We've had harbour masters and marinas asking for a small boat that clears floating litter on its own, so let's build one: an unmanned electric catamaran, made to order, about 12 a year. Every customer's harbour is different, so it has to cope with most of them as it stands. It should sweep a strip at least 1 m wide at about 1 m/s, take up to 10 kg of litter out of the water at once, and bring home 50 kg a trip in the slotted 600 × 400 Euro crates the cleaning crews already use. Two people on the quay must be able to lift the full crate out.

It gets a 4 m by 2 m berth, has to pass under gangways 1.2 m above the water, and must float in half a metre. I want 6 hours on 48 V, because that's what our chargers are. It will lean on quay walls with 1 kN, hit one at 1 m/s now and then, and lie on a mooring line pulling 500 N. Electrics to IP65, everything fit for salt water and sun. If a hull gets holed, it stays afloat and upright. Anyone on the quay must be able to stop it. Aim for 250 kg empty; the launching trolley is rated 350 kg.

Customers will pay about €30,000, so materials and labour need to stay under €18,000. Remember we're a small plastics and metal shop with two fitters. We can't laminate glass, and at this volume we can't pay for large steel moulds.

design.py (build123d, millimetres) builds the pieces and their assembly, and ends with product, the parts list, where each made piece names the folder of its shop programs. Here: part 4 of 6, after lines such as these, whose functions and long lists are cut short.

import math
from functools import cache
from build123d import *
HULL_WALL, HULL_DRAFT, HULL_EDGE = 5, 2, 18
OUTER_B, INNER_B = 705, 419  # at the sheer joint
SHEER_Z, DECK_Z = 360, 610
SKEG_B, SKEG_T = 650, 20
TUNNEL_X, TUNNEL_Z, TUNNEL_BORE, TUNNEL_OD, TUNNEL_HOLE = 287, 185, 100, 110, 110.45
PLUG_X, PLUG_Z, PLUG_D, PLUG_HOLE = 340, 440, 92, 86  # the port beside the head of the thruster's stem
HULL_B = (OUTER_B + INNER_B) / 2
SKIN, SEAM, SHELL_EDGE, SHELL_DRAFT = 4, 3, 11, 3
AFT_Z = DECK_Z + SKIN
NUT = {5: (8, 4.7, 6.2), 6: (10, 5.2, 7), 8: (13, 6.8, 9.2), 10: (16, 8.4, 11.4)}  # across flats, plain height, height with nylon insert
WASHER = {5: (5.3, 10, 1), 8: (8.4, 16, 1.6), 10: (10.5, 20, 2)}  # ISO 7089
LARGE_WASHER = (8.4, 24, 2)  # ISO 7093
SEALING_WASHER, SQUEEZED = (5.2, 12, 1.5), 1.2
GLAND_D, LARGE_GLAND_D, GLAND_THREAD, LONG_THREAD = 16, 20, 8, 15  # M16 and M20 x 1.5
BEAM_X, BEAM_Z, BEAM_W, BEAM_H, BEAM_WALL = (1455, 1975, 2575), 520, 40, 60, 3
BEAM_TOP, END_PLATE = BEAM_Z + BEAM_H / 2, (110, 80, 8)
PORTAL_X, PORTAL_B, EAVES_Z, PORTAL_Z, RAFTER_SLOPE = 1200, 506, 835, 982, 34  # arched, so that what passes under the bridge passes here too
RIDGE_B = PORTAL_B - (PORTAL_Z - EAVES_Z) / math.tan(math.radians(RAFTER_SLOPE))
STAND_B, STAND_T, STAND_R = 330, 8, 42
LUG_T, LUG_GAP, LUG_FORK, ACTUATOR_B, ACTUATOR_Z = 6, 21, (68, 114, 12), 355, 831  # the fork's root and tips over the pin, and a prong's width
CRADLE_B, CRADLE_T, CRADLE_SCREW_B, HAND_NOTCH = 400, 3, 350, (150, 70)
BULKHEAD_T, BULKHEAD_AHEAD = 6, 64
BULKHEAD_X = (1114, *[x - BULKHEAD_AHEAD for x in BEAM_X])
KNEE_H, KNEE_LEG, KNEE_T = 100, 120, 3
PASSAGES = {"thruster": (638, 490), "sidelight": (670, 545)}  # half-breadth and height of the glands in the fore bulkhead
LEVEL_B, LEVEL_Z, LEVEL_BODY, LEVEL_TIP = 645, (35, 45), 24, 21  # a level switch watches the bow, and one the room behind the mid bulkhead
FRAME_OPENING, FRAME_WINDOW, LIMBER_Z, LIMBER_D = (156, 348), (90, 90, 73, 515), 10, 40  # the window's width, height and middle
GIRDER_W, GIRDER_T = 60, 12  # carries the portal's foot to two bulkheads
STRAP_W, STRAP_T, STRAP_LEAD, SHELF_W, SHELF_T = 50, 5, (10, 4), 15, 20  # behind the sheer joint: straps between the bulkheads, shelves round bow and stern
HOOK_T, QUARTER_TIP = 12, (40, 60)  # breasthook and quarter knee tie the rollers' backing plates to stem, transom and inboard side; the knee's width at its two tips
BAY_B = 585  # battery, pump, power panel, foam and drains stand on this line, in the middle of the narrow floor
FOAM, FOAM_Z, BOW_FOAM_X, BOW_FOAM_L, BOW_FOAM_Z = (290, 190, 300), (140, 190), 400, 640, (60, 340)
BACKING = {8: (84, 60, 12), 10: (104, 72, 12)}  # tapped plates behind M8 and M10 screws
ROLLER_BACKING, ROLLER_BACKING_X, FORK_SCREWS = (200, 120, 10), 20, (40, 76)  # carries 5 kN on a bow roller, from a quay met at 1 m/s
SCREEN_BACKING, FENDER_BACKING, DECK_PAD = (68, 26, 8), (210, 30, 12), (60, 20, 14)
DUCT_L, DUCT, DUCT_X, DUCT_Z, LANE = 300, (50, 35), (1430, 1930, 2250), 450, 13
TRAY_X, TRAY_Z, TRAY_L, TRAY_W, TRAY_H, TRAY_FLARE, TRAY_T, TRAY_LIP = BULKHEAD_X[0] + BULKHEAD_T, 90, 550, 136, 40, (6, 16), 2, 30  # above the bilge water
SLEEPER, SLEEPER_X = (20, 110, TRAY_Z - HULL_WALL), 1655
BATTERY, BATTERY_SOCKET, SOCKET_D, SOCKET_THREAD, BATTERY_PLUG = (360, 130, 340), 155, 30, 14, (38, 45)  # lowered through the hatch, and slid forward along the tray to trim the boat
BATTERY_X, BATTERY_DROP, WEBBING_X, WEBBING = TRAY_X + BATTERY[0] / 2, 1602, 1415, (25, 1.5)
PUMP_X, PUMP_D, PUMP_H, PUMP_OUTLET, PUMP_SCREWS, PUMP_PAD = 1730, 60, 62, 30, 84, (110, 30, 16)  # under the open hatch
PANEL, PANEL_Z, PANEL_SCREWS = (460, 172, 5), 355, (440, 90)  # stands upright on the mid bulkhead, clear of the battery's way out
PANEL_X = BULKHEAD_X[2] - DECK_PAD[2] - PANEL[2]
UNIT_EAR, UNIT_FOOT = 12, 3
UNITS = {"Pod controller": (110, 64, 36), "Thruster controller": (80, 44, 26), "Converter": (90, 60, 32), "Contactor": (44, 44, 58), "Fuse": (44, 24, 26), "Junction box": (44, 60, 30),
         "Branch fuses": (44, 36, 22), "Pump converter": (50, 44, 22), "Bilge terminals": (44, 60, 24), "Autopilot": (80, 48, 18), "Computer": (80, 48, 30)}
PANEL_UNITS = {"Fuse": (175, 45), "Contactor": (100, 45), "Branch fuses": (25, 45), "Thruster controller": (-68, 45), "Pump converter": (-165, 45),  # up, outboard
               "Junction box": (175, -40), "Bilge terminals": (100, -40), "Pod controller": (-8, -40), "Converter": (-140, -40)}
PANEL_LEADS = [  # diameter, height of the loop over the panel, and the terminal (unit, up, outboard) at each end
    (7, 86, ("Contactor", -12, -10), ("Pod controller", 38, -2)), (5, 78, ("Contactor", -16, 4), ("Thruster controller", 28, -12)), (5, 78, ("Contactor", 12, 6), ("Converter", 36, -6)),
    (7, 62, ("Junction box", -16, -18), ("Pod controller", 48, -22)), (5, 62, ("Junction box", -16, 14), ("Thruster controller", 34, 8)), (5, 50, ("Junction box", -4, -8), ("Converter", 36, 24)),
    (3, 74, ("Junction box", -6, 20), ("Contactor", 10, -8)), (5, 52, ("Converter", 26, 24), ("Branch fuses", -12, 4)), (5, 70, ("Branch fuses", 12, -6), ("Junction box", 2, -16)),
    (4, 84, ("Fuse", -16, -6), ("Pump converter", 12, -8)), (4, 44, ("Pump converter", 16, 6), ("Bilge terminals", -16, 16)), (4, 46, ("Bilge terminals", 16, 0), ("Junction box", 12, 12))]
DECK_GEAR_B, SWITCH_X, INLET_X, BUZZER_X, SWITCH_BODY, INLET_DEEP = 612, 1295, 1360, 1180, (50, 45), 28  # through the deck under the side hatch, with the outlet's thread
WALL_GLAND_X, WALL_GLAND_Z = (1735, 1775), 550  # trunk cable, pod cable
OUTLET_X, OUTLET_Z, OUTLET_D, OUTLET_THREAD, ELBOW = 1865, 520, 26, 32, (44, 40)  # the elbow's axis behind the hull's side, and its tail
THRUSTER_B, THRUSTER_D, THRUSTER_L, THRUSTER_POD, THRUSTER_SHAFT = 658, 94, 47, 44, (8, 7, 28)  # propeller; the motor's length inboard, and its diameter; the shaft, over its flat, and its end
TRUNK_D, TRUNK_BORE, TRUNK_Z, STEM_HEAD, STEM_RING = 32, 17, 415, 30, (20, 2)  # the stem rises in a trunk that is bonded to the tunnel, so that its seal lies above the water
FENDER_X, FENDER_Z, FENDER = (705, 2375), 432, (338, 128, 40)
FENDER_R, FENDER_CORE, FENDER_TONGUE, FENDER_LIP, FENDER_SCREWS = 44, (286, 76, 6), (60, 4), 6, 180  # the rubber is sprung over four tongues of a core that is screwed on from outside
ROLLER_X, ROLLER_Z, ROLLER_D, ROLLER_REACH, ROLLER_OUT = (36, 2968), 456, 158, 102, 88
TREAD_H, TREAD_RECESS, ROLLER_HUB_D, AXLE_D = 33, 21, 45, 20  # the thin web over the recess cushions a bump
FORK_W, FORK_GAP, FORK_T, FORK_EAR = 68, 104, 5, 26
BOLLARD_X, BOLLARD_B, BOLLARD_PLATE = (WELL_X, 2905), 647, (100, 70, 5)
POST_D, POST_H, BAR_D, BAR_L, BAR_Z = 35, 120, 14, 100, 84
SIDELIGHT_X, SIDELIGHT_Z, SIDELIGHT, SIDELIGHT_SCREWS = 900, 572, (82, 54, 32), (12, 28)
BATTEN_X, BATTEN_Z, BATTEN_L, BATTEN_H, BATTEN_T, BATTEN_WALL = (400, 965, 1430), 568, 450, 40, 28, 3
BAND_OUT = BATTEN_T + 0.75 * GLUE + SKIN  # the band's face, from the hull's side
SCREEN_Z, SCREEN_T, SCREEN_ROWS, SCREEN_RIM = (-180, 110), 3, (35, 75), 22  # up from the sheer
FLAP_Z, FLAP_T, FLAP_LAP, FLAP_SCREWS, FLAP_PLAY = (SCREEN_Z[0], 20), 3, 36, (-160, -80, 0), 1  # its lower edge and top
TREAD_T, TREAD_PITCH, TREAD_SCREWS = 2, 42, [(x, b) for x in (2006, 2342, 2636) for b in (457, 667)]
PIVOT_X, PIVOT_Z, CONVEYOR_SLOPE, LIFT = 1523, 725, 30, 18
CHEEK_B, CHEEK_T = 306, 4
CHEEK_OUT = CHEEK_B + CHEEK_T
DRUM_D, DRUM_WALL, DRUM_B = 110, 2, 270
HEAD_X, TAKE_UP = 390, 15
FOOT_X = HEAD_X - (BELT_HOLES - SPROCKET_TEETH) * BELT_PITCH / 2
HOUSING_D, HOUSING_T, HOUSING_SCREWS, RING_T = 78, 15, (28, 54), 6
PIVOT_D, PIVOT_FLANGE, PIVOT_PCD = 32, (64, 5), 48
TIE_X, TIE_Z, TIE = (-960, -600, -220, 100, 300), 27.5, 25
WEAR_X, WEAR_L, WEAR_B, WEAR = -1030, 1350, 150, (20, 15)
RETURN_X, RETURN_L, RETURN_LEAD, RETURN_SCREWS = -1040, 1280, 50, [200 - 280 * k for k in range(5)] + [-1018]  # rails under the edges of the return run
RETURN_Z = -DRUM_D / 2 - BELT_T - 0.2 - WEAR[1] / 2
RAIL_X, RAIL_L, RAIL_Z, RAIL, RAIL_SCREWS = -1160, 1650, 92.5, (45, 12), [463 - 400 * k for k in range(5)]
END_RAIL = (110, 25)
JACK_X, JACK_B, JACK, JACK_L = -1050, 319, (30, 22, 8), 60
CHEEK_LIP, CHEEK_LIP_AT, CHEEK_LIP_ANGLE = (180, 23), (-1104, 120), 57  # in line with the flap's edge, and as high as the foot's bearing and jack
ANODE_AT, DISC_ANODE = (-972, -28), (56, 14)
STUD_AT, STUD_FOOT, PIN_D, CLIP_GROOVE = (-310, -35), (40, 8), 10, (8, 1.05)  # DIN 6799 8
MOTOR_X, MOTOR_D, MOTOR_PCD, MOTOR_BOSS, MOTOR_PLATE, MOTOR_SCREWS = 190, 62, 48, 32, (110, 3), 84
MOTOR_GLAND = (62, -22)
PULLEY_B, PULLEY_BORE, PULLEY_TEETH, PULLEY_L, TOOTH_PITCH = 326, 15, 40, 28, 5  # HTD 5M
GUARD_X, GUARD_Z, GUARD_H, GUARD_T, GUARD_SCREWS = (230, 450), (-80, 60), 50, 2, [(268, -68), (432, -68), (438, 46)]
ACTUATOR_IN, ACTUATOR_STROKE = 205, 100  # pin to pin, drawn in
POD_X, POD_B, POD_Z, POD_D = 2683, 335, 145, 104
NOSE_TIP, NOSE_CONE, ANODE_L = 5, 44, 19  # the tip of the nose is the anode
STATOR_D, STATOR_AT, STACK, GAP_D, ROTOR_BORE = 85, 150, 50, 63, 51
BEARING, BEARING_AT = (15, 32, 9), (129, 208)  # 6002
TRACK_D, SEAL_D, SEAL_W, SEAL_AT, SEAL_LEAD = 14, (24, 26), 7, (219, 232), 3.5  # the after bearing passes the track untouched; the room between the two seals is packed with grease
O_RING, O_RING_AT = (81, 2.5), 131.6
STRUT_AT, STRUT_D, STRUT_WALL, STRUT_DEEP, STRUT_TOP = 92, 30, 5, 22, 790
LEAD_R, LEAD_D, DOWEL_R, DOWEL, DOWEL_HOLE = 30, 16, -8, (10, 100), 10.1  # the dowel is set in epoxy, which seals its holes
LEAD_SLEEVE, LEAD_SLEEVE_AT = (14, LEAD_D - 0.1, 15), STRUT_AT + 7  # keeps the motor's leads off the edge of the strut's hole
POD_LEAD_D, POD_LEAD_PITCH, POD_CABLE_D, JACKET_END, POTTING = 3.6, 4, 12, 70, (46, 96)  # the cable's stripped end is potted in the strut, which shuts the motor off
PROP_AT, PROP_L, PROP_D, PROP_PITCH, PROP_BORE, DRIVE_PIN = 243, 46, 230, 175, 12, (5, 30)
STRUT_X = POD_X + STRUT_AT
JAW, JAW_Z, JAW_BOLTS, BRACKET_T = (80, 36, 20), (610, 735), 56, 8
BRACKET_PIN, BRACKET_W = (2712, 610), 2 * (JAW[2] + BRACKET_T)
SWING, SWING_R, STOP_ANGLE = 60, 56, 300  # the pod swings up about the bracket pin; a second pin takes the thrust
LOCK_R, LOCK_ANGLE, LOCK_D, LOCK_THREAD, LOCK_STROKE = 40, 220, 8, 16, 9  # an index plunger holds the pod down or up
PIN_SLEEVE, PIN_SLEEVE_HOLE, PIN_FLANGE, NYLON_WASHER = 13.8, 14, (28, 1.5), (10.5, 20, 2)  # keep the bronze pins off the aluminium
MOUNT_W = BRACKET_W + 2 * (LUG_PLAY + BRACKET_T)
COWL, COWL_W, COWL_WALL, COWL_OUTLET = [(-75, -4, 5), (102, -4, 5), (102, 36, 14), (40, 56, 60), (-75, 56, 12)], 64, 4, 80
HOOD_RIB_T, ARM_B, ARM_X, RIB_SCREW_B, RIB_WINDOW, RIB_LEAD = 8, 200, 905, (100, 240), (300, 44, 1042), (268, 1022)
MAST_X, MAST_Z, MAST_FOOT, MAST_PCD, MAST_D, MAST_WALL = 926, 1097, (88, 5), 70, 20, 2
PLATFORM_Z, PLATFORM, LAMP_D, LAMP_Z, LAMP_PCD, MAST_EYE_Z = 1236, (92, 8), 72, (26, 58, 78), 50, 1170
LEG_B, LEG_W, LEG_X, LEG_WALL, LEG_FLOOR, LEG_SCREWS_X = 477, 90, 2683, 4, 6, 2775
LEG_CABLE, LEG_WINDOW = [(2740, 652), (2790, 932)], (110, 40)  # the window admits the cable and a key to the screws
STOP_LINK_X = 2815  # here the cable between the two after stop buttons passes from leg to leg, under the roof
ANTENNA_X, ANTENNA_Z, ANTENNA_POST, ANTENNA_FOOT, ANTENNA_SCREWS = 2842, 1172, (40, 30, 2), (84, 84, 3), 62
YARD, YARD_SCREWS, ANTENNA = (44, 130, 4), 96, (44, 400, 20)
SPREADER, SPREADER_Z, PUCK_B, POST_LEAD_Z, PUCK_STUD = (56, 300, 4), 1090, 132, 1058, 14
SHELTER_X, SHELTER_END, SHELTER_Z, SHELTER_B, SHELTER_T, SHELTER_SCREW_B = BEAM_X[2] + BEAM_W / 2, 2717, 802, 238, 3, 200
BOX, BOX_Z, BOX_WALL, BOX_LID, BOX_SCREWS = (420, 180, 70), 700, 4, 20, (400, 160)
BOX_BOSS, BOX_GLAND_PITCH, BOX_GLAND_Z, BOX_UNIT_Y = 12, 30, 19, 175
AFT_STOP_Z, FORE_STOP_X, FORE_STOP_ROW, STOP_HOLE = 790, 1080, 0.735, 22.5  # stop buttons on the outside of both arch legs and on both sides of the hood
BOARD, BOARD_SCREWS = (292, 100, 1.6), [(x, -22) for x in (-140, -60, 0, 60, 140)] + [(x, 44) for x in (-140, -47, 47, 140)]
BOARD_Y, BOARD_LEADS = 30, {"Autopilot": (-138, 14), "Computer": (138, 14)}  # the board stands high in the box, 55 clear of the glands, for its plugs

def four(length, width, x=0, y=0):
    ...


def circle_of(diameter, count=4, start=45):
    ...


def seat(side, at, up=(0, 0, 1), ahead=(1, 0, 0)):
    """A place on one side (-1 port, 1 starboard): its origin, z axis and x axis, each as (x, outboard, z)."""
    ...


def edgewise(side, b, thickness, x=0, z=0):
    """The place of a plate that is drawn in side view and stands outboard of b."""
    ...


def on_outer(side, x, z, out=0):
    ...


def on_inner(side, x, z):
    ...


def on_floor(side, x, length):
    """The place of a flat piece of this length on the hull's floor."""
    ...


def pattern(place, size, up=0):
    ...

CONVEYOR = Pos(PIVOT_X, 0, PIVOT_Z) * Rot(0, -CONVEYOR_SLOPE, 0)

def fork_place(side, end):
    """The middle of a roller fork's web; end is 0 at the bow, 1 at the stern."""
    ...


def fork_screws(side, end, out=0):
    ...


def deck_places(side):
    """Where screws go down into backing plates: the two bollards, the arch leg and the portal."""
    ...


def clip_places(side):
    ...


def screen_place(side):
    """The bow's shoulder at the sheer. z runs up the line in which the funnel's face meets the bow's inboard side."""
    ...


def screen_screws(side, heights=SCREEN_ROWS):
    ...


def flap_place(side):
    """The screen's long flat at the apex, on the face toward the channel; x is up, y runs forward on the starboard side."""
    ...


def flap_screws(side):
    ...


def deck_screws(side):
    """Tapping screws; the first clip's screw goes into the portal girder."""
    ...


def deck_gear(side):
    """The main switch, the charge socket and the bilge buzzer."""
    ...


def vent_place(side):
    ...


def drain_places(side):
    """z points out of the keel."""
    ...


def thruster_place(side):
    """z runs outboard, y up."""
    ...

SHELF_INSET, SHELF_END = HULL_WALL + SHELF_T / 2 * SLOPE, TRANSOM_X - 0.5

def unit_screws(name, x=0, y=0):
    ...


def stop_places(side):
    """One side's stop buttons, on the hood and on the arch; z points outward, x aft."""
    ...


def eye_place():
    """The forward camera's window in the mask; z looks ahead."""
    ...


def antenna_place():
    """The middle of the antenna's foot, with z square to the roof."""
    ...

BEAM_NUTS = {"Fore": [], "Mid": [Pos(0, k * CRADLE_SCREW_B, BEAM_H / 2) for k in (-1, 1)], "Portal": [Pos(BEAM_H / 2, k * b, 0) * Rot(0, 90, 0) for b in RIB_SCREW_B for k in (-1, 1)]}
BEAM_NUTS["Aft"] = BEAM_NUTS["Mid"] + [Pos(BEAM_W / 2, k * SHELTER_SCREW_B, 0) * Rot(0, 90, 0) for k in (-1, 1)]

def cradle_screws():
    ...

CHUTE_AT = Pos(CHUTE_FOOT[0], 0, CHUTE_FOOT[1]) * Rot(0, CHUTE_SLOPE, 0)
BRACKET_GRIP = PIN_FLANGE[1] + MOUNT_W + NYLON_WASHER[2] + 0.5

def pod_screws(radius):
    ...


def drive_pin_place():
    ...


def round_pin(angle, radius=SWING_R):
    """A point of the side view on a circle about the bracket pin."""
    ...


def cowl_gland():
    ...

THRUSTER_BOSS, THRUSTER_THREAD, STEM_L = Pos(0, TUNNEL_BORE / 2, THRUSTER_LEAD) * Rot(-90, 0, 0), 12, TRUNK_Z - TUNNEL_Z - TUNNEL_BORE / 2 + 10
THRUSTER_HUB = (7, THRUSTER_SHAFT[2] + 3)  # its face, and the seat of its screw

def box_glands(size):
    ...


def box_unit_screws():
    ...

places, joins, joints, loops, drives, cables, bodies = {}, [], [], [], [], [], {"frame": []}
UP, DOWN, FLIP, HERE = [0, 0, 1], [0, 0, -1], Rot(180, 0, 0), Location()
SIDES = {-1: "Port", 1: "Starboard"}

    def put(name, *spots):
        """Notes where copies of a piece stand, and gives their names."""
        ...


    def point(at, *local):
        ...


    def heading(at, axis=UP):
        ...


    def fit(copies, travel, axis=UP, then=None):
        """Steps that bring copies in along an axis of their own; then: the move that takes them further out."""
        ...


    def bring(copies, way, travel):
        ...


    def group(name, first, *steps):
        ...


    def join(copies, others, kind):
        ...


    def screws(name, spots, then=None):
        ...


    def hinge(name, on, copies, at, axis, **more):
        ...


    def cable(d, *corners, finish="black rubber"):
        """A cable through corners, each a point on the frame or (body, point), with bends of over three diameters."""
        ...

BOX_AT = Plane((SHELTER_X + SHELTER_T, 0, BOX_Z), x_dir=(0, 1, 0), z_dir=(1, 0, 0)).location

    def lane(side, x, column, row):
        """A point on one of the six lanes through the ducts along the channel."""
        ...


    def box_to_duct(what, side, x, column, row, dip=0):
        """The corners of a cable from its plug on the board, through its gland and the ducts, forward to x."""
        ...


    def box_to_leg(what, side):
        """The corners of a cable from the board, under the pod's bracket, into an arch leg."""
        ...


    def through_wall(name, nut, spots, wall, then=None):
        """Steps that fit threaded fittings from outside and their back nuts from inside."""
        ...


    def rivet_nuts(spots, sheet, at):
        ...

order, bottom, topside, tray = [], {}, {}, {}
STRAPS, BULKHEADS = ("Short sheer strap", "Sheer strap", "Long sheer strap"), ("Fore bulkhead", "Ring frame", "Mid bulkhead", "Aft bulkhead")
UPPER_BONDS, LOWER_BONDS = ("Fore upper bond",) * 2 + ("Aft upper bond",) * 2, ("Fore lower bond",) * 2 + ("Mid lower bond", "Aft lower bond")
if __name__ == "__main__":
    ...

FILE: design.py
    for side, hand in SIDES.items():
        name, out, below, at = hand.lower(), [0, side, 0], [0, 0, -300], lambda x, b, z: [x, side * b, z]
        topside[side], bottom[side] = put(f"{hand} topside", HERE), put(f"{hand} bottom", HERE)
        behind = lambda spot, thickness: spot * Pos(0, 0, -HULL_WALL - thickness)
        station = lambda x, length=BULKHEAD_T: seat(side, (x + (side < 0) * length, HULL_B, 0), (side, 0, 0), (0, 1, 0))
        level = lambda z, thickness: Pos(0, 0, z) * (HERE if side < 0 else FLIP) * Pos(0, 0, -thickness / 2)
        walls = [put(which, station(x))[0] for which, x in zip(BULKHEADS, BULKHEAD_X)]
        upper_bonds, lower_bonds = ([put(which, station(x))[0] for which, x in zip(bonds, BULKHEAD_X)] for bonds in (UPPER_BONDS, LOWER_BONDS))
        passages = [seat(side, (TRAY_X, b, z), (1, 0, 0), (0, 1, 0)) for b, z in PASSAGES.values()]
        watches = [seat(side, (x, LEVEL_B, z), (k, 0, 0), (0, 1, 0)) for x, z, k in zip((TRAY_X, BULKHEAD_X[2]), LEVEL_Z, (1, -1))]
        board = lambda up, outboard, height: seat(side, (PANEL_X - height, BAY_B + outboard, PANEL_Z + up), (-1, 0, 0), (0, 0, 1))
        panel_pads = put("Deck pad", *[board(x, y, -PANEL[2]) * Rot(0, 0, 90) for x, y in four(*PANEL_SCREWS)])
        join(panel_pads, walls[2:3], "glue")
        order += [group(f"{name} panel", put("Power panel", board(0, 0, -PANEL[2]) if side > 0 else board(0, 0, 0) * FLIP), fit([put(unit, board(*spot, 0))[0] for unit, spot in PANEL_UNITS.items()], 10),
                        screws("Cap screw M4x8", [board(x, y, UNIT_FOOT) for unit, spot in PANEL_UNITS.items() for x, y in unit_screws(unit, *spot)])),
                  group(f"{name} fore bulkhead", walls[:1], through_wall("Long gland", "Gland nut", passages, BULKHEAD_T), through_wall("Level switch", "Gland nut", watches[:1], BULKHEAD_T)),
                  group(f"{name} mid bulkhead", walls[2:3], through_wall("Level switch", "Gland nut", watches[1:], BULKHEAD_T), fit(panel_pads, 10), bring([f"@{name} panel"], [-1, 0, 0], 20),
                        screws("Tapping screw 4.2x13", [board(x, y, 0) for x, y in four(*PANEL_SCREWS)]))]

        under_deck = put("Small backing plate", *[behind(p, BACKING[8][2]) for p in deck_places(side)[:3]]) + put("Portal girder", behind(seat(side, (PORTAL_X, PORTAL_B, DECK_Z)), GIRDER_T))
        pads = put("Deck pad", *[behind(p, 0) for p in deck_screws(side)])
        on_walls = put("Roller backing plate", *[behind(fork_place(side, end), ROLLER_BACKING[2]) for end in (0, 1)]) + put("Fender backing plate", *[behind(on_outer(side, x, FENDER_Z), FENDER_BACKING[2]) for x in FENDER_X])
        hooks = put("Breasthook", level(ROLLER_Z, HOOK_T)) + put("Quarter knee", level(ROLLER_Z, HOOK_T))
        knees = put("Beam knee", *[behind(on_inner(side, x, BEAM_Z), 0) * FLIP for x in BEAM_X])
        on_knees = put("Large backing plate", *[behind(on_inner(side, x, BEAM_Z), KNEE_T + BACKING[10][2]) for x in BEAM_X])
        strips = put("Screen backing plate", *[behind(p, SCREEN_BACKING[2]) for p in screen_screws(side, [sum(SCREEN_ROWS) / 2])])
        ducts = put("Cable duct", *[on_inner(side, x, DUCT_Z) for x in DUCT_X])
        plug = put("Service plug", on_outer(side, PLUG_X, PLUG_Z))
        tray[side] = put("Battery tray", seat(side, (TRAY_X, BAY_B, TRAY_Z)))
        blocks = put("Buoyancy block", *[seat(side, (x, BAY_B, z)) for x, z in zip((BULKHEAD_X[2] + BULKHEAD_T, BULKHEAD_X[3] - FOAM[0]), FOAM_Z)])
        straps = [copy for strap, fore, aft in zip(STRAPS, BULKHEAD_X, BULKHEAD_X[1:])
                  for copy in put(strap, *[seat(side, ((fore + BULKHEAD_T + aft) / 2, b, SHEER_Z), (0, k, 0), (-side * k, 0, 0)) for k, b in ((1, OUTER_B - HULL_WALL), (-1, INNER_B + HULL_WALL))])]
        shelves = put("Bow shelf", level(SHEER_Z, SHELF_T)) + put("Stern shelf", level(SHEER_Z, SHELF_T))
        join(under_deck + pads + on_walls + hooks + knees + strips + ducts + upper_bonds + straps + shelves, topside[side], "glue")
        join(on_knees + hooks + knees + upper_bonds + upper_bonds[:2] + tray[side] * 2 + blocks, knees + on_walls[:2] + walls[1:] + walls + under_deck[3:] * 2 + walls, "glue")
        join(plug, topside[side], "snap")
        trunk, pod_gland = (on_inner(side, x, WALL_GLAND_Z) for x in WALL_GLAND_X)
        outlet, (switch, inlet, buzzer) = on_inner(side, OUTLET_X, OUTLET_Z) * Rot(0, 0, -90 * side), deck_gear(side)
        knob = put("Main switch knob", switch)
        hinge(f"{name} main switch", "frame", knob, point(switch, 0, 0, 0), UP, range=[0, 90])
        onto = lambda copy, way: {"put": [copy], "path": [[10 * way, 0, 0], [0, 0, -DECK_Z]]}
        order.append(group(f"{name} topside", topside[side], fit(under_deck + pads, 260, DOWN), fit(on_walls, 10, DOWN, below), bring(hooks, DOWN, 120), fit(strips, 10, DOWN, below), fit(knees, 10, then=below), fit(on_knees, 25, DOWN, below), fit(ducts, 10),
                           through_wall("Large gland", "Large gland nut", [trunk, pod_gland], HULL_WALL, below), through_wall("Skin fitting", "Skin fitting nut", [outlet], HULL_WALL, below), fit(put("Hose elbow", outlet), 15, DOWN, below),
                           fit(put("Main switch", switch) + knob, 300, DOWN), fit(put("Skin fitting nut", switch), 45), fit(put("Charge socket", inlet) + put("Bilge buzzer", buzzer), 35),
                           fit(put("Skin fitting nut", *[behind(p, 0) * FLIP for p in (inlet, buzzer)]), 260), through_wall("Hull vent", "Large gland nut", [vent_place(side)], HULL_WALL, below),
                           onto(f"@{name} fore bulkhead", -1), onto(walls[1], -1), {"put": tray[side], "path": [[0, 0, TRAY_H], [300, 0, 0], [0, 0, -TRAY_Z - 2 * TRAY_H]]}, onto(f"@{name} mid bulkhead", -1), onto(walls[3], -1),
                           {"put": upper_bonds, "in_place": "poured"}, onto(blocks[0], 2), onto(blocks[1], -1), bring(straps, DOWN, 400), bring(shelves, DOWN, 400)))

        axis, stem = thruster_place(side), seat(side, (TUNNEL_X, PASSAGES["thruster"][0], TRUNK_Z))
        skeg, tunnel, stem_trunk = put("Skeg", edgewise(side, SKEG_B - SKEG_T / 2, SKEG_T)), put("Tunnel", axis), put("Stem trunk", stem * Pos(0, 0, TUNNEL_Z - TRUNK_Z))
        thruster, rotor = put("Thruster body", axis) + put("Thruster shaft", axis), put("Thruster rotor", axis) + put("Cap screw M4x16", axis * Pos(0, 0, THRUSTER_HUB[1]))
        hinge(f"{name} thruster", "frame", thruster[1:] + rotor, point(axis, 0, 0, 0), [0, 1, 0])
        drives.append({"joint": f"{name} thruster", "by": thruster, "rated": 0.8, "peak": 1.25, "speed": 18000})  # peak at its controller's 10 A
        sockets, bow_block = put("Drain socket", *drain_places(side)), put("Bow block", station(BOW_FOAM_X, BOW_FOAM_L))
        pad_at, sleeper = on_floor(side, PUMP_X, PUMP_PAD[1]), put("Sleeper", seat(side, (SLEEPER_X, BAY_B, HULL_WALL)))
        pump_pad, pump = put("Pump pad", pad_at * Rot(0, 0, 90)), pad_at * Pos(0, 0, PUMP_PAD[2])
        transom_bond = put("Transom bond", seat(side, (SHELF_END - SHELF_INSET, HULL_B, SHEER_Z)))
        join(skeg + tunnel + sockets + bow_block + sleeper + pump_pad + straps + shelves + lower_bonds + transom_bond + topside[side], bottom[side], "glue")
        join(stem_trunk + sleeper + lower_bonds + transom_bond, tunnel + tray[side] + walls + shelves[1:], "glue")
        order.append(group(f"{name} hull", bottom[side], bring(skeg, DOWN, 200), bring(tunnel, out, 200), bring(stem_trunk, UP, 140), {"put": thruster, "path": [[0, 0, (THRUSTER_POD - TUNNEL_BORE) / 2 + 1], at(0, 130, 0)]},
                           fit(put("Stem O-ring", stem * Pos(0, 0, STEM_RING[1] / 4)), 10), fit(put("Thruster stem", stem), STEM_L + 5), bring(rotor[:1], out, 60), bring(rotor[1:], out, 40),
                           fit(sockets, 15, DOWN, [0, 0, SHEER_Z]), fit(put("Drain plug", *drain_places(side)), 15), bring(pump_pad + bow_block, UP, SHEER_Z),
                           bring([f"@{name} topside"], UP, 450), {"put": lower_bonds + transom_bond, "in_place": "poured"}, fit(plug, 15),
                           {"put": sleeper, "path": [[40, 0, 0], [0, 0, 640]]}, bring(put("Bilge pump", pump), UP, 620), fit(put("Tapping screw 4.8x19", *[pump * Pos(0, k * PUMP_SCREWS / 2, 4) for k in (-1, 1)]), 640)))
        for x in FENDER_X:
            spot = on_outer(side, x, FENDER_Z)
            spacer, core, fender = put("Fender spacer", spot), put("Fender core", spot * Pos(0, 0, FENDER_LIP)), put("Fender", spot)
            join(fender, core, "snap")
            order[-1]["steps"] += [*fit(spacer, 10), *fit(core, 10), *screws("Button screw M8x30", [spot * Pos(k * FENDER_SCREWS / 2, 0, FENDER_LIP + FENDER_CORE[2]) for k in (-1, 1)]), *fit(fender, 25)]
        screen, laid = put(f"{hand} guide screen", screen_place(side)), lambda z, thickness: flap_place(side) * Pos(0, 0, z + (side < 0) * thickness) * (FLIP if side < 0 else HERE)
        flap, toward = put("Screen flap", laid(0, FLAP_T)), heading(flap_place(side))
        order.insert(-1, group(f"{name} screen", screen, bring(flap, toward, 10), bring(put("Flap strip", laid(FLAP_T, SCREEN_T)), toward, 10),
                               screws("Button screw M5x16", [p * Pos(0, 0, FLAP_T + SCREEN_T) for p in flap_screws(side)]), fit(put("Lock nut M5", *[p * Pos(0, 0, -SCREEN_T) * FLIP for p in flap_screws(side)]), 12)))
        order[-1]["steps"] += [bring([f"@{name} screen"], [0, -side, 0], 20), *screws("Button screw M6x16", [p * Pos(0, 0, SCREEN_T) for p in screen_screws(side)])]

        # Rails, in each hull: 48 V from its 50 Ah battery, which is fused inside and unplugs under the open hatch, through a 50 A fuse, the main switch and the contactor
        # to the pod controller (25 A) and the thruster controller (10 A); 24 V, 15 A from the converter ahead of the contactor, through the branch fuses to the sidelight (3 A)
        # and to the trunk cable (15 A). The charge socket lies between fuse and main switch, and so does the pump converter: its 24 V, 3 A stay on while the boat lies switched off,
        # and feed the bilge pump and both level switches at the bilge terminals. Any of the three switches puts 24 V on the buzzer and on the trunk's alarm core,
        # each through a diode of its own, so that only the float switch runs the pump.
        # Every return goes to the junction box, and so does the data lead on which the battery's management board reports charge, current and temperature.
        def lead(unit, up, outboard, height):
            """The last corners of a cable that comes in on a terminal from this height over the panel."""
            x, y = PANEL_UNITS[unit]
            return [point(board(x + up, y + outboard, z), 0, 0, 0) for z in (height, UNITS[unit][2])]

        def to_panel(d, *corners, last, **more):
            """A cable that runs aft from its last corner to the height of its loop, and across to its terminal."""
            cable(d, *corners, last[0][:1] + corners[-1][1:], *last, **more)

        for d, aft, outboard, terminal, finish in ((8, 0, 8, ("Fuse", 14, 0), "red plastic"), (8, 0, -8, ("Junction box", 0, 2), "black rubber"), (4, -9, 0, ("Junction box", -14, 20), "grey plastic")):
            start, last = at(BATTERY_X + BATTERY_SOCKET + aft, BAY_B + outboard, TRAY_Z + TRAY_T + BATTERY[2] + BATTERY_PLUG[1]), lead(*terminal, 192)
            cable(d, start, start[:2] + last[0][2:], *last, finish=finish)
        for d, height, start, end in PANEL_LEADS:
            cable(d, *lead(*start, height)[::-1], *lead(*end, height))
        beside_hatch = lambda column, z: at(BATTERY_DROP - BATTERY[0] / 2 - 10, BAY_B + BATTERY[1] / 2 + 10 * column, z)  # these cables pass outboard of the battery's way out
        for d, gear, depth, y, column, z, last in (
                (7, switch, HULL_WALL + SWITCH_BODY[1], -10, 2, 480, lead("Fuse", -6, -6, 52)), (7, switch, HULL_WALL + SWITCH_BODY[1], 10, 1, 505, lead("Contactor", -2, 10, 84)),
                (5, inlet, INLET_DEEP, 4, 1, 550, lead("Fuse", -6, 4, 98)), (5, inlet, INLET_DEEP, -4, 1, 540, lead("Junction box", 0, 22, 78)), (3, buzzer, INLET_DEEP, 0, 1, 525, lead("Bilge terminals", -4, 24, 44))):
            start = point(gear, 0, side * y, -depth)
            to_panel(d, start, start[:2] + [z], beside_hatch(column, z), last=last)
        b, z = PASSAGES["thruster"]
        to_panel(7, point(stem, 0, 0, -STEM_L), at(TUNNEL_X, b, z), point(passages[0], 0, 0, 35), beside_hatch(1, z), last=lead("Thruster controller", 34, -2, 86))
        b, z = PASSAGES["sidelight"]
        light = on_outer(side, SIDELIGHT_X, SIDELIGHT_Z)
        to_panel(5, point(light, 0, 0, BAND_OUT), point(light, 0, 0, -28), at(1020, b, z), last=lead("Branch fuses", 12, 2, 64))
        to_panel(4, point(pump * Rot(0, 0, 30 * side), PUMP_D / 2, 0, PUMP_H - 10), last=lead("Bilge terminals", -12, 20, 58))
        to_panel(3, point(watches[0], 0, 0, LEVEL_BODY), point(watches[0], 0, 0, 50), at(BATTERY_X, LEVEL_B + 3, LIMBER_Z + 8), last=lead("Bilge terminals", -18, -10, 44))
        to_panel(3, point(watches[1], 0, 0, LEVEL_BODY), last=lead("Bilge terminals", -14, -4, 40))
        cable(19, point(pump, PUMP_D / 2 + 5, 0, PUMP_OUTLET), point(pump, 110, 0, PUMP_OUTLET), at(PUMP_X + 110, 490, 160), point(outlet, 140, 0, -ELBOW[0]), point(outlet, ELBOW[1], 0, -ELBOW[0]),
              finish="white plastic")  # the bilge hose, drawn as a cable of its bore and without its two clips
        cable(12, *box_to_duct(f"{name} trunk", side, DUCT_X[1] - 70, -1, 1), point(trunk, 0, 0, 95), point(trunk, 0, 0, -75), point(trunk, 60, 0, -75), *lead("Junction box", 12, -16, 47))
        loop_z, swung = STRUT_TOP + 38, lambda *spot: (f"{name} pod", at(*spot))
        cable(POD_CABLE_D, *lead("Pod controller", 46, -10, 92)[::-1], point(pod_gland, 0, 0, -55), point(pod_gland, 0, 0, 85), point(pod_gland, 90, 0, 55), lane(side, DUCT_X[1] - 35, 1, 1), lane(side, 2660, 1, 1), at(2680, 387, 540),
              swung(2745, 387, 640), swung(STRUT_X + COWL_OUTLET, 387, 660), swung(STRUT_X + COWL_OUTLET, POD_B, 715), swung(STRUT_X + COWL_OUTLET, POD_B, loop_z), swung(STRUT_X, POD_B, loop_z), swung(STRUT_X, POD_B, POD_Z + JACKET_END))
        for (aft, y), colour in zip(four(POD_LEAD_PITCH, POD_LEAD_PITCH), ("blue", "green", "black", "yellow")):  # three phases and the Hall sensors' bundle
            cable(POD_LEAD_D, *[swung(x, POD_B + y, z) for x, z in ((STRUT_X + aft, POD_Z + JACKET_END), (STRUT_X + aft, POD_Z + LEAD_R - 3 + aft), (POD_X + STATOR_AT - 8, POD_Z + LEAD_R + 4 + aft))], finish=f"{colour} plastic")

    # ---- cross beams
    beams, beam_screws = [], {-1: [], 1: []}
    stands = put("Pivot stand", *[edgewise(side, STAND_B, STAND_T, PIVOT_X, PIVOT_Z) for side in SIDES])
    brackets = put("Bracket lug", *[edgewise(side, b, BRACKET_T) for side in SIDES for b in (POD_B - MOUNT_W / 2, POD_B + MOUNT_W / 2 - BRACKET_T)])
    for which, x, welded in zip(("Fore", "Mid", "Aft"), BEAM_X, ([bring([s], [0, side, 0], 110) for s, side in zip(stands, SIDES)], [], [bring(brackets, [1, 0, 0], 20)])):
        beams += put(f"{which} beam", Pos(x, 0, BEAM_Z))
        plates = put("End plate", *[on_inner(side, x, BEAM_Z) for side in SIDES])
        join(plates + [c for step in welded for c in step["put"]], beams[-1:], "weld")  # TIG
        order.append(group(f"{which} beam", beams[-1:], welded, fit(plates, 20, DOWN), rivet_nuts(BEAM_NUTS[which], beams[-1:], Pos(x, 0, BEAM_Z))))
    swinging = {side: put("Pod bracket", *[edgewise(side, b, BRACKET_T) for b in (POD_B - BRACKET_W / 2, POD_B + JAW[2])]) for side in SIDES}
    brass = [seat(side, (x, POD_B + MOUNT_W / 2 + PIN_FLANGE[1], z), (0, -1, 0)) for side in SIDES for x, z in (BRACKET_PIN, round_pin(STOP_ANGLE))]
    pin_sleeves = put("Pin sleeve", *brass)
    order[-1]["steps"] += [bring(swinging[-1] + swinging[1], [1, 0, 0], 140), *fit(pin_sleeves, 85, DOWN), *fit(put("Bracket pin", *brass), 85, DOWN),
                           *fit(put("Nylon washer", *[p * Pos(0, 0, PIN_FLANGE[1] + MOUNT_W) for p in brass]), 10), *fit(put("E-clip", *[p * Pos(0, 0, BRACKET_GRIP) for p in brass]), 20, [-1, 0, 0])]
    for side in SIDES:
        spots = [p for x in BEAM_X for p in pattern(on_inner(side, x, BEAM_Z), 10, END_PLATE[2])]
        beam_screws[side] = fit(put("Washer M10", *spots), 10) + screws("Hex screw M10x30", [p * Pos(0, 0, WASHER[10][2]) for p in spots])
    order += [{"put": ["@port hull"]}, *[bring([f"@{which} beam"], [0, 1, 0], 50) for which in ("Fore", "Mid", "Aft")], *beam_screws[-1], bring(["@starboard hull"], [0, 1, 0], 400), *beam_screws[1]]
    cradle, chute = put("Cradle", Pos(0, 0, BEAM_TOP)), put("Chute", CHUTE_AT)
    join(chute, cradle, "weld")
    order += [group("cradle", cradle, bring(chute, UP, 10)), bring(["@cradle"], UP, 260), *screws("Button screw M5x16", [Pos(x, y, BEAM_TOP + CRADLE_T) for x, y in cradle_screws()])]

    # ---- conveyor
    before = {name: len(spots) for name, spots in places.items()}
    beside = lambda side, x, b, z=0: CONVEYOR * seat(side, (x, b, z), (0, 1, 0))
    CLOCK, drums, sprockets = Rot(0, 0, 180 / PULLEY_TEETH), {}, []
    for name, x in (("head drum", HEAD_X), ("foot drum", FOOT_X)):
        shell, discs = put("Drum shell", beside(1, x, 0)), put("Drum sprocket", *[beside(side, x, DRUM_B) for side in SIDES])
        stubs = put("Drive stub" if x == HEAD_X else "Drum stub", beside(-1, x, 0) * CLOCK) + put("Drum stub", beside(1, x, 0))
        join(discs + stubs, shell * 2 + discs, "weld")  # TIG
        drums[name] = shell + discs + stubs
        sprockets.append(discs)
        order.append(group(name, shell, fit(discs, 20), fit(stubs, 20)))
    motor_at = beside(-1, MOTOR_X, CHEEK_OUT)
    motor, motor_shaft = put("Gear motor", motor_at), put("Gear motor shaft", motor_at * CLOCK)
    for side, kind in ((-1, "Drive"), (1, "Plain")):
        cheek = put(f"{kind} cheek", CONVEYOR * edgewise(side, CHEEK_B, CHEEK_T))
        lug = put("Jack lug", CONVEYOR * seat(side, (JACK_X, CHEEK_OUT, 0), (1, 0, 0), (0, 0, -side)))
        jack = lambda x: CONVEYOR * seat(side, (x, JACK_B, 0), (1, 0, 0), (0, 0, 1))
        housings = put("Bush housing", *[beside(side, x, CHEEK_OUT) for x in (HEAD_X, FOOT_X, 0)])
        bushes = put("Flanged bush", *[beside(side, x, CHEEK_OUT) * FLIP for x in (HEAD_X, FOOT_X)], beside(side, 0, CHEEK_OUT + HOUSING_T))
        lip = put("Cheek lip", CONVEYOR * Pos(CHEEK_LIP_AT[0], 0, CHEEK_LIP_AT[1]) * Rot(0, -CHEEK_LIP_ANGLE, 0) * seat(side, (0, CHEEK_OUT, -side * CHEEK_T / 2), (0, 0, side)))
        join(lug + lip, cheek, "weld")
        join(bushes, housings, "press")
        stud = beside(side, STUD_AT[0], ACTUATOR_B - LUG_GAP / 2, STUD_AT[1])
        rail, end_rail = put("Top rail", beside(side, RAIL_X, CHEEK_B, RAIL_Z)), put("End rail", beside(side, RAIL_X + RAIL_L - END_RAIL[1] / 2, CHEEK_B, RAIL_Z - (RAIL[0] + END_RAIL[0]) / 2))
        join(end_rail, rail, "weld")
        order.append(group(f"{kind} rail", rail, bring(end_rail, heading(CONVEYOR, DOWN), 10)))
        last, *others = [beside(side, x, CHEEK_OUT, RAIL_Z) for x in RAIL_SCREWS]
        anode = beside(side, ANODE_AT[0], CHEEK_OUT, ANODE_AT[1])  # bolted on a face that is masked when the cheek is anodised
        clamping = screws("Button screw M6x25", [beside(side, x, CHEEK_OUT + HOUSING_T, z) for centre in (HEAD_X, FOOT_X, 0) for x, z in four(*HOUSING_SCREWS, centre)])
        jack_nuts, jack_screw = put("Nut M8", jack(JACK_X - NUT[8][1]), jack(JACK_X + JACK[2])), put(f"Set screw M8x{JACK_L}", jack(FOOT_X + HOUSING_D / 2 + JACK_L))
        steps = [bring(lug + lip, [0, side, 0], 10), bring([f"@{kind} rail"], [0, -side, 0], 10), *fit(put("Large washer", last), 10), *screws("Button screw M8x16", [last * Pos(0, 0, LARGE_WASHER[2]), *others]),
                 *fit(housings, 10), *fit(bushes, 25), *fit(put("Nut ring", *[beside(side, x, CHEEK_B - RING_T) for x in (HEAD_X, FOOT_X, 0)]), 10, DOWN),
                 *clamping, bring(jack_nuts, [0, side, 0], 20), *fit(jack_screw, JACK_L + 3),
                 *fit(put("Disc anode", anode), 10), *screws("Button screw M6x25", [anode * Pos(0, 0, DISC_ANODE[1])]), *fit(put("Lock nut M6", anode * Pos(0, 0, -CHEEK_T) * FLIP), 12),
                 bring(put("Return rail", CONVEYOR * edgewise(side, CHEEK_B - WEAR[0], WEAR[0], RETURN_X, RETURN_Z)), [0, -side, 0], 25), *screws("Tapping screw 4.8x19", [beside(side, x, CHEEK_OUT, RETURN_Z) for x in RETURN_SCREWS]),
                 *fit(put("Actuator stud", stud), 10), *screws("Button screw M10x20", [beside(side, STUD_AT[0], CHEEK_B, STUD_AT[1]) * FLIP])]
        if side < 0:
            feet, gland = [motor_at * Pos(x, y) for x, y in four(MOTOR_SCREWS, MOTOR_SCREWS)], beside(-1, MOTOR_GLAND[0], CHEEK_OUT, MOTOR_GLAND[1])
            steps += [*fit(put("Motor plate", motor_at), 10), *screws("Button screw M6x16", [p * Pos(0, 0, MOTOR_PLATE[1]) for p in feet]), *fit(put("Lock nut M6", *[p * Pos(0, 0, -CHEEK_T) * FLIP for p in feet]), 12),
                      bring(motor + motor_shaft, [0, 1, 0], 60), *screws("Button screw M5x12", [motor_at * Pos(x, y, MOTOR_PLATE[1]) for x, y in circle_of(MOTOR_PCD)]), *through_wall("Long gland", "Gland nut", [gland], CHEEK_T)]
        order.append(group(f"{kind} cheek", cheek, steps))
    ties = put("Tie bar", *[CONVEYOR * Pos(x, 0, TIE_Z) for x in TIE_X])
    tie_screws = {side: screws("Button screw M10x20", [beside(side, x, CHEEK_OUT, TIE_Z) for x in TIE_X]) for side in SIDES}
    wheels = [beside(-1, x, PULLEY_B) * CLOCK for x in (MOTOR_X, HEAD_X)]
    keys, pulleys = put("Parallel key", *wheels), put("Timing pulley", *wheels)
    grubs = put("Set screw M5x10", *[p * Pos(0, PULLEY_BORE / 2 + 10, 4) * Rot(-90, 0, 0) for p in wheels])
    cover, spots = beside(-1, 0, CHEEK_OUT), [beside(-1, x, CHEEK_OUT, z) for x, z in GUARD_SCREWS]
    guard, posts, cap = put("Belt guard", cover), put("Guard post", *spots), put("Pulley cap", cover)
    guard_end = put("Guard end", cover * Plane.YZ.offset(GUARD_X[1] - GUARD_T).location)
    join(posts + guard_end, guard, "weld")
    join(cap, guard, "glue")
    order.append(group("guard", guard, fit(posts, 55, DOWN), fit(guard_end, 10), fit(cap, 55, DOWN)))
    order.append(group("conveyor", ["@Plain cheek"], bring(ties, [0, -1, 0], 20), tie_screws[1], fit(put("Wear rail", *[CONVEYOR * Pos(WEAR_X, side * WEAR_B, TIE_Z + TIE / 2) for side in SIDES]), 20),
                       screws("Tapping screw 4.8x38", [CONVEYOR * Pos(x, side * WEAR_B, TIE_Z - TIE / 2) * FLIP for x in TIE_X for side in SIDES]),
                       bring(["@head drum"], [0, -1, 0], 40), bring(["@foot drum"], [0, -1, 0], 40), bring(["@Drive cheek"], [0, -1, 0], 180), tie_screws[-1],
                       fit(keys, 10, [1, 0, 0]), fit(pulleys, 35), fit(grubs, 20), {"put": put("Timing belt", beside(-1, (MOTOR_X + HEAD_X) / 2, PULLEY_B + 18)), "in_place": "wound"},  # slipped on with the motor slid back
                       bring(["@guard"], [0, -1, 0], 55), *[fit(put("Button screw M6x16", p * Pos(0, 0, -CHEEK_T) * FLIP), 30, then=heading(CONVEYOR, [0, 0, math.copysign(120, z)])) for p, (_, z) in zip(spots, GUARD_SCREWS)],
                       {"put": put("Conveyor belt", CONVEYOR), "in_place": "wound"}))  # drawn round open, and closed with its lacing pin
    drums["belt motor"] = motor_shaft + [keys[0], pulleys[0], grubs[0]]
    drums["head drum"] += [keys[1], pulleys[1], grubs[1]]
    turning = [copy for copies in drums.values() for copy in copies]
    carried = [f"{name}-{k + 1}" for name, spots in places.items() for k in range(before.get(name, 0), len(spots))]
    hinge("tilt", "frame", [copy for copy in carried if copy not in turning], [PIVOT_X, 0, PIVOT_Z], [0, 1, 0], range=[0, LIFT])
    for name, x in (("belt motor", MOTOR_X), ("head drum", HEAD_X), ("foot drum", FOOT_X)):
        hinge(name, "tilt", drums[name], point(CONVEYOR, x, 0, 0), [0, 1, 0])
    drives.append({"joint": "belt motor", "by": motor + motor_shaft, "rated": 8, "peak": 11, "speed": 240})  # peak at its bridge's 3.6 A
    cable(6, *box_to_duct("belt motor", -1, DUCT_X[1] - 40, -1, -1), [1820, -345, 440], [1640, -365, 520], ("tilt", point(gland, 0, 0, 60)), ("tilt", point(gland, 0, 0, -210)), ("tilt", point(motor_at, 0, 0, -210)), ("tilt", point(motor_at, 0, 0, -160)))
    pins = [seat(side, (PIVOT_X, STAND_B + STAND_T, PIVOT_Z), (0, -1, 0)) for side in SIDES]
    order += [bring(["@conveyor"], UP, 900), *fit(put("Pivot pin", *pins), 35, DOWN), *screws("Button screw M6x12", [p * Pos(x, y, -PIVOT_FLANGE[1]) * FLIP for p in pins for x, y in circle_of(PIVOT_PCD)])]

    # ---- actuators and portal
    lugs, feet, legs, rafters, pinning, rams = [], [], [], [], [], []

    for side, hand in SIDES.items():
        name, base, stud = f"{hand.lower()} actuator", Vector(PORTAL_X, side * ACTUATOR_B, ACTUATOR_Z), beside(side, STUD_AT[0], ACTUATOR_B, STUD_AT[1])
        way = stud.position - base
        frame = Plane(base, x_dir=(way.Z, 0, -way.X), z_dir=way).location
        housing, ram = put("Actuator housing", frame), put("Actuator rod", frame * Pos(0, 0, way.length))
        hinge(name, "frame", housing, list(base), [0, 1, 0], range=[-2, 10])
        bodies[f"{name} rod"] = ram
        joints.append({"name": f"{name} rod", "type": "slide", "on": name, "moves": f"{name} rod", "at": list(base), "axis": heading(frame), "range": [round(ACTUATOR_IN - way.length, 1), round(ACTUATOR_IN + ACTUATOR_STROKE - way.length, 1)]})
        loops.append({"between": [f"{name} rod", "tilt"], "at": point(stud, 0, 0, 0), "axis": [0, 1, 0]})
        rams += housing + ram
        clip = put("E-clip", stud * Pos(0, 0, LUG_GAP / 2))
        bodies["tilt"] += clip
        order += [bring(housing + ram, [0, side, 0], 25), *fit(clip, 20, [-1, 0, 0])]
        pin = seat(side, (PORTAL_X, ACTUATOR_B + LUG_GAP / 2 + LUG_T, ACTUATOR_Z), (0, -1, 0))
        pinning += fit(put("Actuator pin", pin), 45, DOWN) + fit(put("E-clip", pin * Pos(0, 0, LUG_GAP + 2 * LUG_T + 0.5)), 30, [-1, 0, 0])
        lugs += put("Actuator lug", *[edgewise(side, b, LUG_T, PORTAL_X, ACTUATOR_Z) for b in (ACTUATOR_B - LUG_GAP / 2 - LUG_T, ACTUATOR_B + LUG_GAP / 2)])
        feet += put("End plate", deck_places(side)[3])
        legs += put("Portal leg", deck_places(side)[3] * Pos(0, 0, END_PLATE[2]))
        rafters += put("Portal rafter", seat(side, (PORTAL_X, PORTAL_B, EAVES_Z), (0, RIDGE_B - PORTAL_B, PORTAL_Z - EAVES_Z), (0, PORTAL_Z - EAVES_Z, PORTAL_B - RIDGE_B)))
        cable(6, *box_to_duct(name, side, DUCT_X[0] - 55, -1, 0), [DUCT_X[0] - 55, side * ACTUATOR_B, 640], (name, point(frame, -38, 0, 190)), (name, point(frame, -38, 0, 114)))
    drives.append({"joint": "tilt", "by": rams[:2], "rated": 460, "peak": 560, "speed": 5.8, "brake": True})  # both self-locking 800 N screws drive it, on arms of 0.29 m; "by" names the port one
    portal = put("Portal beam", Pos(PORTAL_X, 0, PORTAL_Z))
    join(rafters, portal, "weld")
    join(legs + feet + lugs[::2] + lugs[1::2], rafters + legs + rafters * 2, "weld")
    spots = [p for side in SIDES for p in pattern(deck_places(side)[3], 10, END_PLATE[2])]
    order += [group("portal", portal, bring(rafters, DOWN, 60), bring(legs, DOWN, 60), bring(feet, DOWN, 20), bring(lugs, DOWN, 60), rivet_nuts(BEAM_NUTS["Portal"], portal, Pos(PORTAL_X, 0, PORTAL_Z))), bring(["@portal"], UP, 300),
              *fit(put("Washer M10", *spots), 10), *screws("Hex screw M10x30", [p * Pos(0, 0, WASHER[10][2]) for p in spots]), *pinning]

    # ---- pods
    stops = []
    for side, hand in SIDES.items():
        before = {name: len(spots) for name, spots in places.items()}
        name, pod, foot = f"{hand.lower()} propeller", seat(side, (POD_X, POD_B, POD_Z), (1, 0, 0), (0, 0, 1)), seat(side, (STRUT_X, POD_B, POD_Z))
        along_pod = lambda *stations: [pod * Pos(0, 0, s) for s in stations]
        spun = pod * Rot(0, 0, 35 * side)
        nose, housing, hub, fin = (put(piece, pod) for piece in ("Pod nose", "Pod housing", "Rotor hub", "Pod fin"))
        stator, windings, hall, rotor = (put(piece, *along_pod(STATOR_AT)) for piece in ("Pod stator", "Pod windings", "Hall board", "Pod rotor"))
        inner, outer = put("Bearing inner ring", *along_pod(*BEARING_AT)), put("Bearing outer ring", *along_pod(*BEARING_AT))
        seals = put("Inner shaft seal", *along_pod(SEAL_AT[0])) + put("Shaft seal", *along_pod(SEAL_AT[1]))
        strut, dowel = put("Strut", foot), put("Dowel 10x100", foot * Pos(0, DOWEL[1] / 2, DOWEL_R) * Rot(90, 0, 0))
        sleeve, potting = put("Lead sleeve", pod * Pos(LEAD_R, 0, LEAD_SLEEVE_AT)), put("Strut potting", foot)
        shaft, pin = put("Pod shaft", spun), put("Drive pin", spun * drive_pin_place() * Pos(0, 0, -DRIVE_PIN[1] / 2))
        propeller = put("Left propeller" if side < 0 else "Right propeller", spun)
        washer, nut = put("Washer M10", *along_pod(PROP_AT + PROP_L)), put("Lock nut M10", *along_pod(PROP_AT + PROP_L + WASHER[10][2]))
        anode, cowl = put("Anode", pod), put("Strut cowl", foot * Pos(0, 0, STRUT_TOP - POD_Z))  # the anode's seat, the collar and the screws' seats are masked in anodising, so that nose and housing are bonded to the zinc
        jaws = put("Strut clamp", *[seat(side, (STRUT_X, POD_B, z)) for z in JAW_Z])
        join(hub + inner + pin, shaft, "press")
        grommet = put("Grommet", foot * Pos(0, 0, STRUT_TOP - POD_Z) * cowl_gland())
        join(seals + grommet, housing * 2 + cowl, "press")
        join(rotor + stator + fin + strut + dowel + sleeve + cowl + potting, hub + housing * 2 + nose * 3 + strut * 2, "glue")
        join(jaws, strut, "clamp")
        spinning = shaft + hub + rotor + inner + pin + propeller + washer + nut
        drives.append({"joint": name, "by": stator + rotor, "rated": 5.2, "peak": 8.8, "speed": 6600})  # peak at its controller's 25 A
        bolts = [seat(side, (STRUT_X + k * JAW_BOLTS / 2, POD_B - JAW[2] - BRACKET_T, z), (0, -1, 0)) for z in JAW_Z for k in (-1, 1)]
        order += [group(f"{name} rotor", shaft, fit(hub, 170), fit(rotor, 170), fit(inner[:1] + outer[:1], 15, DOWN), fit(inner[1:] + outer[1:], 110)),
                  group(f"{name} nose", nose, fit(strut, 80), fit(dowel, 110), fit(sleeve, 45), fit(put("O-ring", *along_pod(O_RING_AT)), 15)),
                  group(f"{name} pod", housing, fit(stator + windings + hall, 100, DOWN), bring([f"@{name} rotor"], [-1, 0, 0], 200), bring([f"@{name} nose"], [-1, 0, 0], 40),
                        screws("Countersunk screw M5x16", [pod * p for p in pod_screws(POD_D / 2 - 0.4)]), {"put": potting, "in_place": "poured"}, fit(seals[:1], 95), fit(seals[1:], 80), fit(anode, 10, DOWN), screws("Cap screw M6x25", [pod * Pos(0, 0, ANODE_L - 12) * FLIP]),
                        bring(fin, DOWN, 20), fit(pin, 40), fit(propeller, 80), fit(washer, 25), fit(nut, 20), fit(jaws[:1], 220), fit(jaws[1:], 90)),
                  bring([f"@{name} pod"], [1, 0, 0], 350), *screws("Cap screw M8x70", bolts), *screws("Button screw M6x16", [seat(side, (STRUT_X, POD_B + k * BRACKET_W / 2, JAW_Z[1]), (0, k, 0)) for k in (-1, 1)]),
                  *fit(put("Lock nut M8", *[p * Pos(0, 0, -BRACKET_W) * FLIP for p in bolts]), 15), *fit(cowl, 30), *fit(grommet, 12)]
        carried = [f"{piece}-{k + 1}" for piece, spots in places.items() for k in range(before.get(piece, 0), len(spots))]
        mount, lock = f"{hand.lower()} pod", f"{hand.lower()} plunger"
        x, z = round_pin(LOCK_ANGLE, LOCK_R)
        plunger = seat(side, (x, POD_B - MOUNT_W / 2, z), (0, -1, 0))
        bodies[lock] = put("Plunger pin", plunger)
        order += fit(put("Plunger body", plunger) + bodies[lock], 20)
        joints.append({"name": lock, "type": "slide", "on": "frame", "moves": lock, "at": point(plunger, 0, 0, 0), "axis": heading(plunger), "range": [0, LOCK_STROKE]})
        hinge(mount, "frame", swinging[side] + [copy for copy in carried if copy not in spinning], [BRACKET_PIN[0], side * POD_B, BRACKET_PIN[1]], [0, -1, 0], range=[0, SWING], after={lock: LOCK_STROKE}, holds_by=bodies[lock] + swinging[side][:1])
        stops += [{"joint": mount, "at": angle, "between": [swinging[side][0], pin_sleeves[2 + side]]} for angle in (0, SWING)]
        hinge(name, mount, spinning, point(pod, 0, 0, 0), [-side, 0, 0])

    # ---- controls
    lid, board_at = BOX_AT * Pos(0, 0, BOX[2]), BOX_AT * Pos(0, BOARD_Y)

    def stop_button(name, at, wall, then=None):
        """Steps that fit a stop button through a wall."""
        bodies[name] = put("Stop button head", at)
        joints.append({"name": name, "type": "slide", "on": "frame", "moves": name, "at": point(at, 0, 0, 0), "axis": heading(at, DOWN), "range": [0, 5]})
        return fit(put("Stop button body", at) + bodies[name], 20) + fit(put("Stop button nut", at * Pos(0, 0, 2 - wall)), 15, DOWN, then) + fit(put("Stop button contacts", at), 15, DOWN, then)

    modules = {unit: board_at * Pos(k * BOX_UNIT_Y, 0, BOX_BOSS) * Rot(0, 0, 90) for k, unit in ((-1, "Autopilot"), (1, "Computer"))}
    order += [group("controls", put("Control box", BOX_AT), fit(put("Cable gland", *[BOX_AT * p for p in box_glands(GLAND_D)]), 12), fit(put("Large gland", *[BOX_AT * p for p in box_glands(LARGE_GLAND_D)]), 18),
                    fit(put("Control board", board_at * Pos(0, 0, BOX_BOSS)), 70),
                    fit(put("Pan screw M3x8", *[board_at * Pos(x, y, BOX_BOSS + BOARD[2]) for x, y in BOARD_SCREWS]), 70), fit([put(unit, spot)[0] for unit, spot in modules.items()], 70),
                    fit(put("Cap screw M4x8", *[BOX_AT * Pos(x, y, BOX_BOSS + UNIT_FOOT) for x, y in box_unit_screws()]), 70), fit(put("Box lid", lid), 40),
                    fit(put("Cap screw M4x16", *[lid * Pos(x, y, 8) for x, y in four(*BOX_SCREWS)]), 35), bring(put("Shelter", HERE), [-1, 0, 0], 130),
                    screws("Button screw M5x12", [BOX_AT * Pos(x, y, -SHELTER_T) * FLIP for x, y in four(*BOX_SCREWS)])),
              bring(["@controls"], UP, 400), *screws("Button screw M5x16", [BOX_AT * Pos(k * SHELTER_SCREW_B, BEAM_Z - BOX_Z, 0) for k in (-1, 1)])]
    for k, unit in ((-1, "Autopilot"), (1, "Computer")):
        x, y = BOARD_LEADS[unit]
        cable(3, point(board_at, k * BOX_UNIT_Y, y, BOX_BOSS + UNITS[unit][2]), point(board_at, k * BOX_UNIT_Y, y, 56), point(board_at, x, y, 56), point(board_at, x, y, BOX_BOSS + BOARD[2]))

    # ---- decks and fittings
    legs, bolting = [], []
    for side, hand in SIDES.items():
        name, out, spots = hand.lower(), [0, side, 0], deck_places(side)
        aft, fore, well = put(f"{hand} aft deck", HERE), put(f"{hand} fore deck", HERE), put(f"{hand} bollard well", HERE)
        batten = put("Batten", *[on_outer(side, x, BATTEN_Z) for x in BATTEN_X]) + put("Sidelight pad", on_outer(side, SIDELIGHT_X, SIDELIGHT_Z))
        light = on_outer(side, SIDELIGHT_X, SIDELIGHT_Z, BAND_OUT)
        join(aft + batten + well, topside[side], "glue")
        join(batten + well, fore, "glue")
        legs += put(f"{hand} arch leg", HERE)
        order += [*fit(aft, 60), bring(put("Tread plate", Pos(0, 0, AFT_Z) if side > 0 else Pos(0, 0, AFT_Z + TREAD_T) * FLIP), UP, 20),
                  *screws("Tapping screw 4.2x19", [seat(side, (x, b, AFT_Z + TREAD_T)) for x, b in TREAD_SCREWS]), *fit(put("Spring clip", *clip_places(side)), 20),
                  *screws("Cap screw M4x16", [clip_places(side)[0] * Pos(0, 0, 1)]), *screws("Tapping screw 4.2x13", [p * Pos(0, 0, 1) for p in clip_places(side)[1:]]), *fit(batten, 20), *fit(well, 20), *fit(fore, 500),
                  *fit(put(f"{hand} sidelight", light) + put(f"{hand} sidelight lens", light), 20), *screws("Tapping screw 4.2x19", [light * Pos(x, 0, 6) for x in SIDELIGHT_SCREWS]),
                  *fit(legs[-1:], 20), *fit(put("Washer M8", *pattern(spots[2], 8, SKIN + LEG_FLOOR)), 400), *fit(put("Button screw M8x30", *pattern(spots[2], 8, SKIN + LEG_FLOOR + WASHER[8][2])), 400)]
        for end, where in enumerate(("bow", "stern")):
            foot = spots[end] * Pos(0, 0, SKIN)
            plate, post = put("Bollard plate", foot), put("Bollard post", foot * Pos(0, 0, BOLLARD_PLATE[2]))
            bar = put("Bollard bar", foot * Pos(-BAR_L / 2, 0, BOLLARD_PLATE[2] + BAR_Z) * Rot(0, 90, 0))
            join(plate + bar, post, "weld")
            fork, roller = fork_place(side, end), f"{name} {where} roller"
            axle = fork * Pos(-ROLLER_REACH, FORK_GAP / 2, ROLLER_OUT) * Rot(90, 0, 0)
            hub = put("Roller hub", axle * Pos(0, 0, 0.5))
            upward = axle * Pos(0, 0, FORK_GAP / 2) * (HERE if heading(axle)[2] > 0 else FLIP)
            treads = put("Roller tread", *[upward * Pos(0, 0, (k - 1.5) * TREAD_H) for k in range(3)])
            join(treads, hub, "press")
            hinge(roller, "frame", hub + treads, point(upward, 0, 0, 0), heading(upward))
            order += [group(f"{name} {where} bollard", post, fit(bar, 80), fit(plate, 10, DOWN)), bring([f"@{name} {where} bollard"], UP, 140), *screws("Button screw M8x25", pattern(foot, 8, BOLLARD_PLATE[2])),
                      *fit(put("Roller fork", fork), 20), *screws("Button screw M8x20", fork_screws(side, end, FORK_T)),
                      group(roller, hub, *[fit([tread], 110) for tread in treads], fit(put("Roller axle", axle), 110)), bring([f"@{roller}"], heading(fork), 130),
                      *screws("Button screw M10x20", [upward * turn_over * Pos(0, 0, FORK_GAP / 2 + FORK_T) for turn_over in (HERE, FLIP)])]

    # ---- arch and antennas
    roof, foot, top = put("Roof", HERE), antenna_place(), Pos(ANTENNA_X, 0, ANTENNA_Z)
    post, plates = put("Antenna post", top), put("Antenna spreader", Pos(ANTENNA_X, 0, SPREADER_Z)) + put("Antenna yard", top) + put("Antenna foot", foot)
    join(legs, roof, "glue")
    grommets = put("Lead grommet", *[seat(side, (ANTENNA_X, ANTENNA_POST[1] / 2, POST_LEAD_Z), (0, 1, 0)) for side in SIDES])
    join(plates, post, "weld")
    join(grommets, post, "press")
    (port_fore_stop, port_aft_stop), (fore_stop, aft_stop) = [stop_places(side) for side in SIDES]
    order += stop_button("aft stop button", aft_stop, LEG_WALL, [0, 0, 250]) + stop_button("port aft stop button", port_aft_stop, LEG_WALL, [0, 0, 250])
    cable(6, *box_to_leg("aft stop", 1), [LEG_SCREWS_X, LEG_B + LEG_W / 2 - 35, AFT_STOP_Z - 70], point(aft_stop, 0, 19, -35))
    pucks, bolts = [Pos(ANTENNA_X, k * PUCK_B, SPREADER_Z) for k in (-1, 1)], [foot * Pos(x, y) for x, y in four(ANTENNA_SCREWS, ANTENNA_SCREWS)]
    order += [group("pedestal", post, fit(plates[:1], 100), fit(plates[1:2], 10), fit(plates[2:], 10, DOWN), fit(grommets, 8)),
              group("roof", roof, bring(["@pedestal"], UP, 20), screws("Button screw M5x16", [p * Pos(0, 0, ANTENNA_FOOT[2]) for p in bolts]), fit(put("Sealing washer", *[p * Pos(0, 0, -SKIN) * FLIP for p in bolts]), 15),
                    fit(put("Lock nut M5", *[p * Pos(0, 0, -SKIN - SQUEEZED) * FLIP for p in bolts]), 15),
                    fit(put("Radio antenna", *[p * Pos(0, 0, SPREADER[2]) for p in pucks]), 20), fit(put("Lock nut M8", *[p * FLIP for p in pucks]), 15),
                    fit(put("Compass antenna", top * Pos(0, 0, YARD[2])), 20), screws("Button screw M5x12", [top * Pos(0, k * YARD_SCREWS / 2) * FLIP for k in (-1, 1)])),
              bring(["@roof"], UP, 120)]
    high_x, high_z = LEG_CABLE[1]
    cable(6, *box_to_leg("antenna", -1), [LEG_CABLE[0][0], -LEG_B, 850], [high_x, -LEG_B, high_z], [high_x, -380, high_z], [ANTENNA_X, 0, 950], [ANTENNA_X, 0, ANTENNA_Z + YARD[2]])  # it passes ahead of the stop button
    aft_link = lambda side, at: [point(at, 0, -19 * side, -35), point(at, 0, -40 * side, -35), [STOP_LINK_X, side * LEG_B, high_z], [STOP_LINK_X, side * 400, high_z], [STOP_LINK_X, side * 300, 985]]
    cable(6, *aft_link(1, aft_stop), *aft_link(-1, port_aft_stop)[::-1])
    for k in (-1, 1):
        cable(3, [ANTENNA_X, k * PUCK_B, SPREADER_Z + SPREADER[2] - PUCK_STUD], [ANTENNA_X, k * PUCK_B, POST_LEAD_Z], [ANTENNA_X, k * 4.5, POST_LEAD_Z], [ANTENNA_X, k * 4.5, ANTENNA_Z + YARD[2]])

    # ---- canopy and mast
    mast_at, lamp = Pos(MAST_X, 0, MAST_Z), Pos(MAST_X, 0, PLATFORM_Z + PLATFORM[1])
    rib_at = Plane.YZ.offset(PORTAL_X + BEAM_H / 2).location
    hood, rib, bridge, visor, mask = put("Hood", HERE), put("Hood rib", rib_at), put("Bridge", HERE), put("Visor", HERE), put("Mask", HERE)
    arms = put("Bridge arm", *[edgewise(side, ARM_B, HOOD_RIB_T) for side in SIDES])
    foot, mast, platform = put("Mast foot", mast_at), put("Mast", mast_at), put("Lamp platform", Pos(MAST_X, 0, PLATFORM_Z))
    camera, masthead = put("Camera", eye_place()), put("Masthead light", Pos(MAST_X, 0, MAST_EYE_Z))
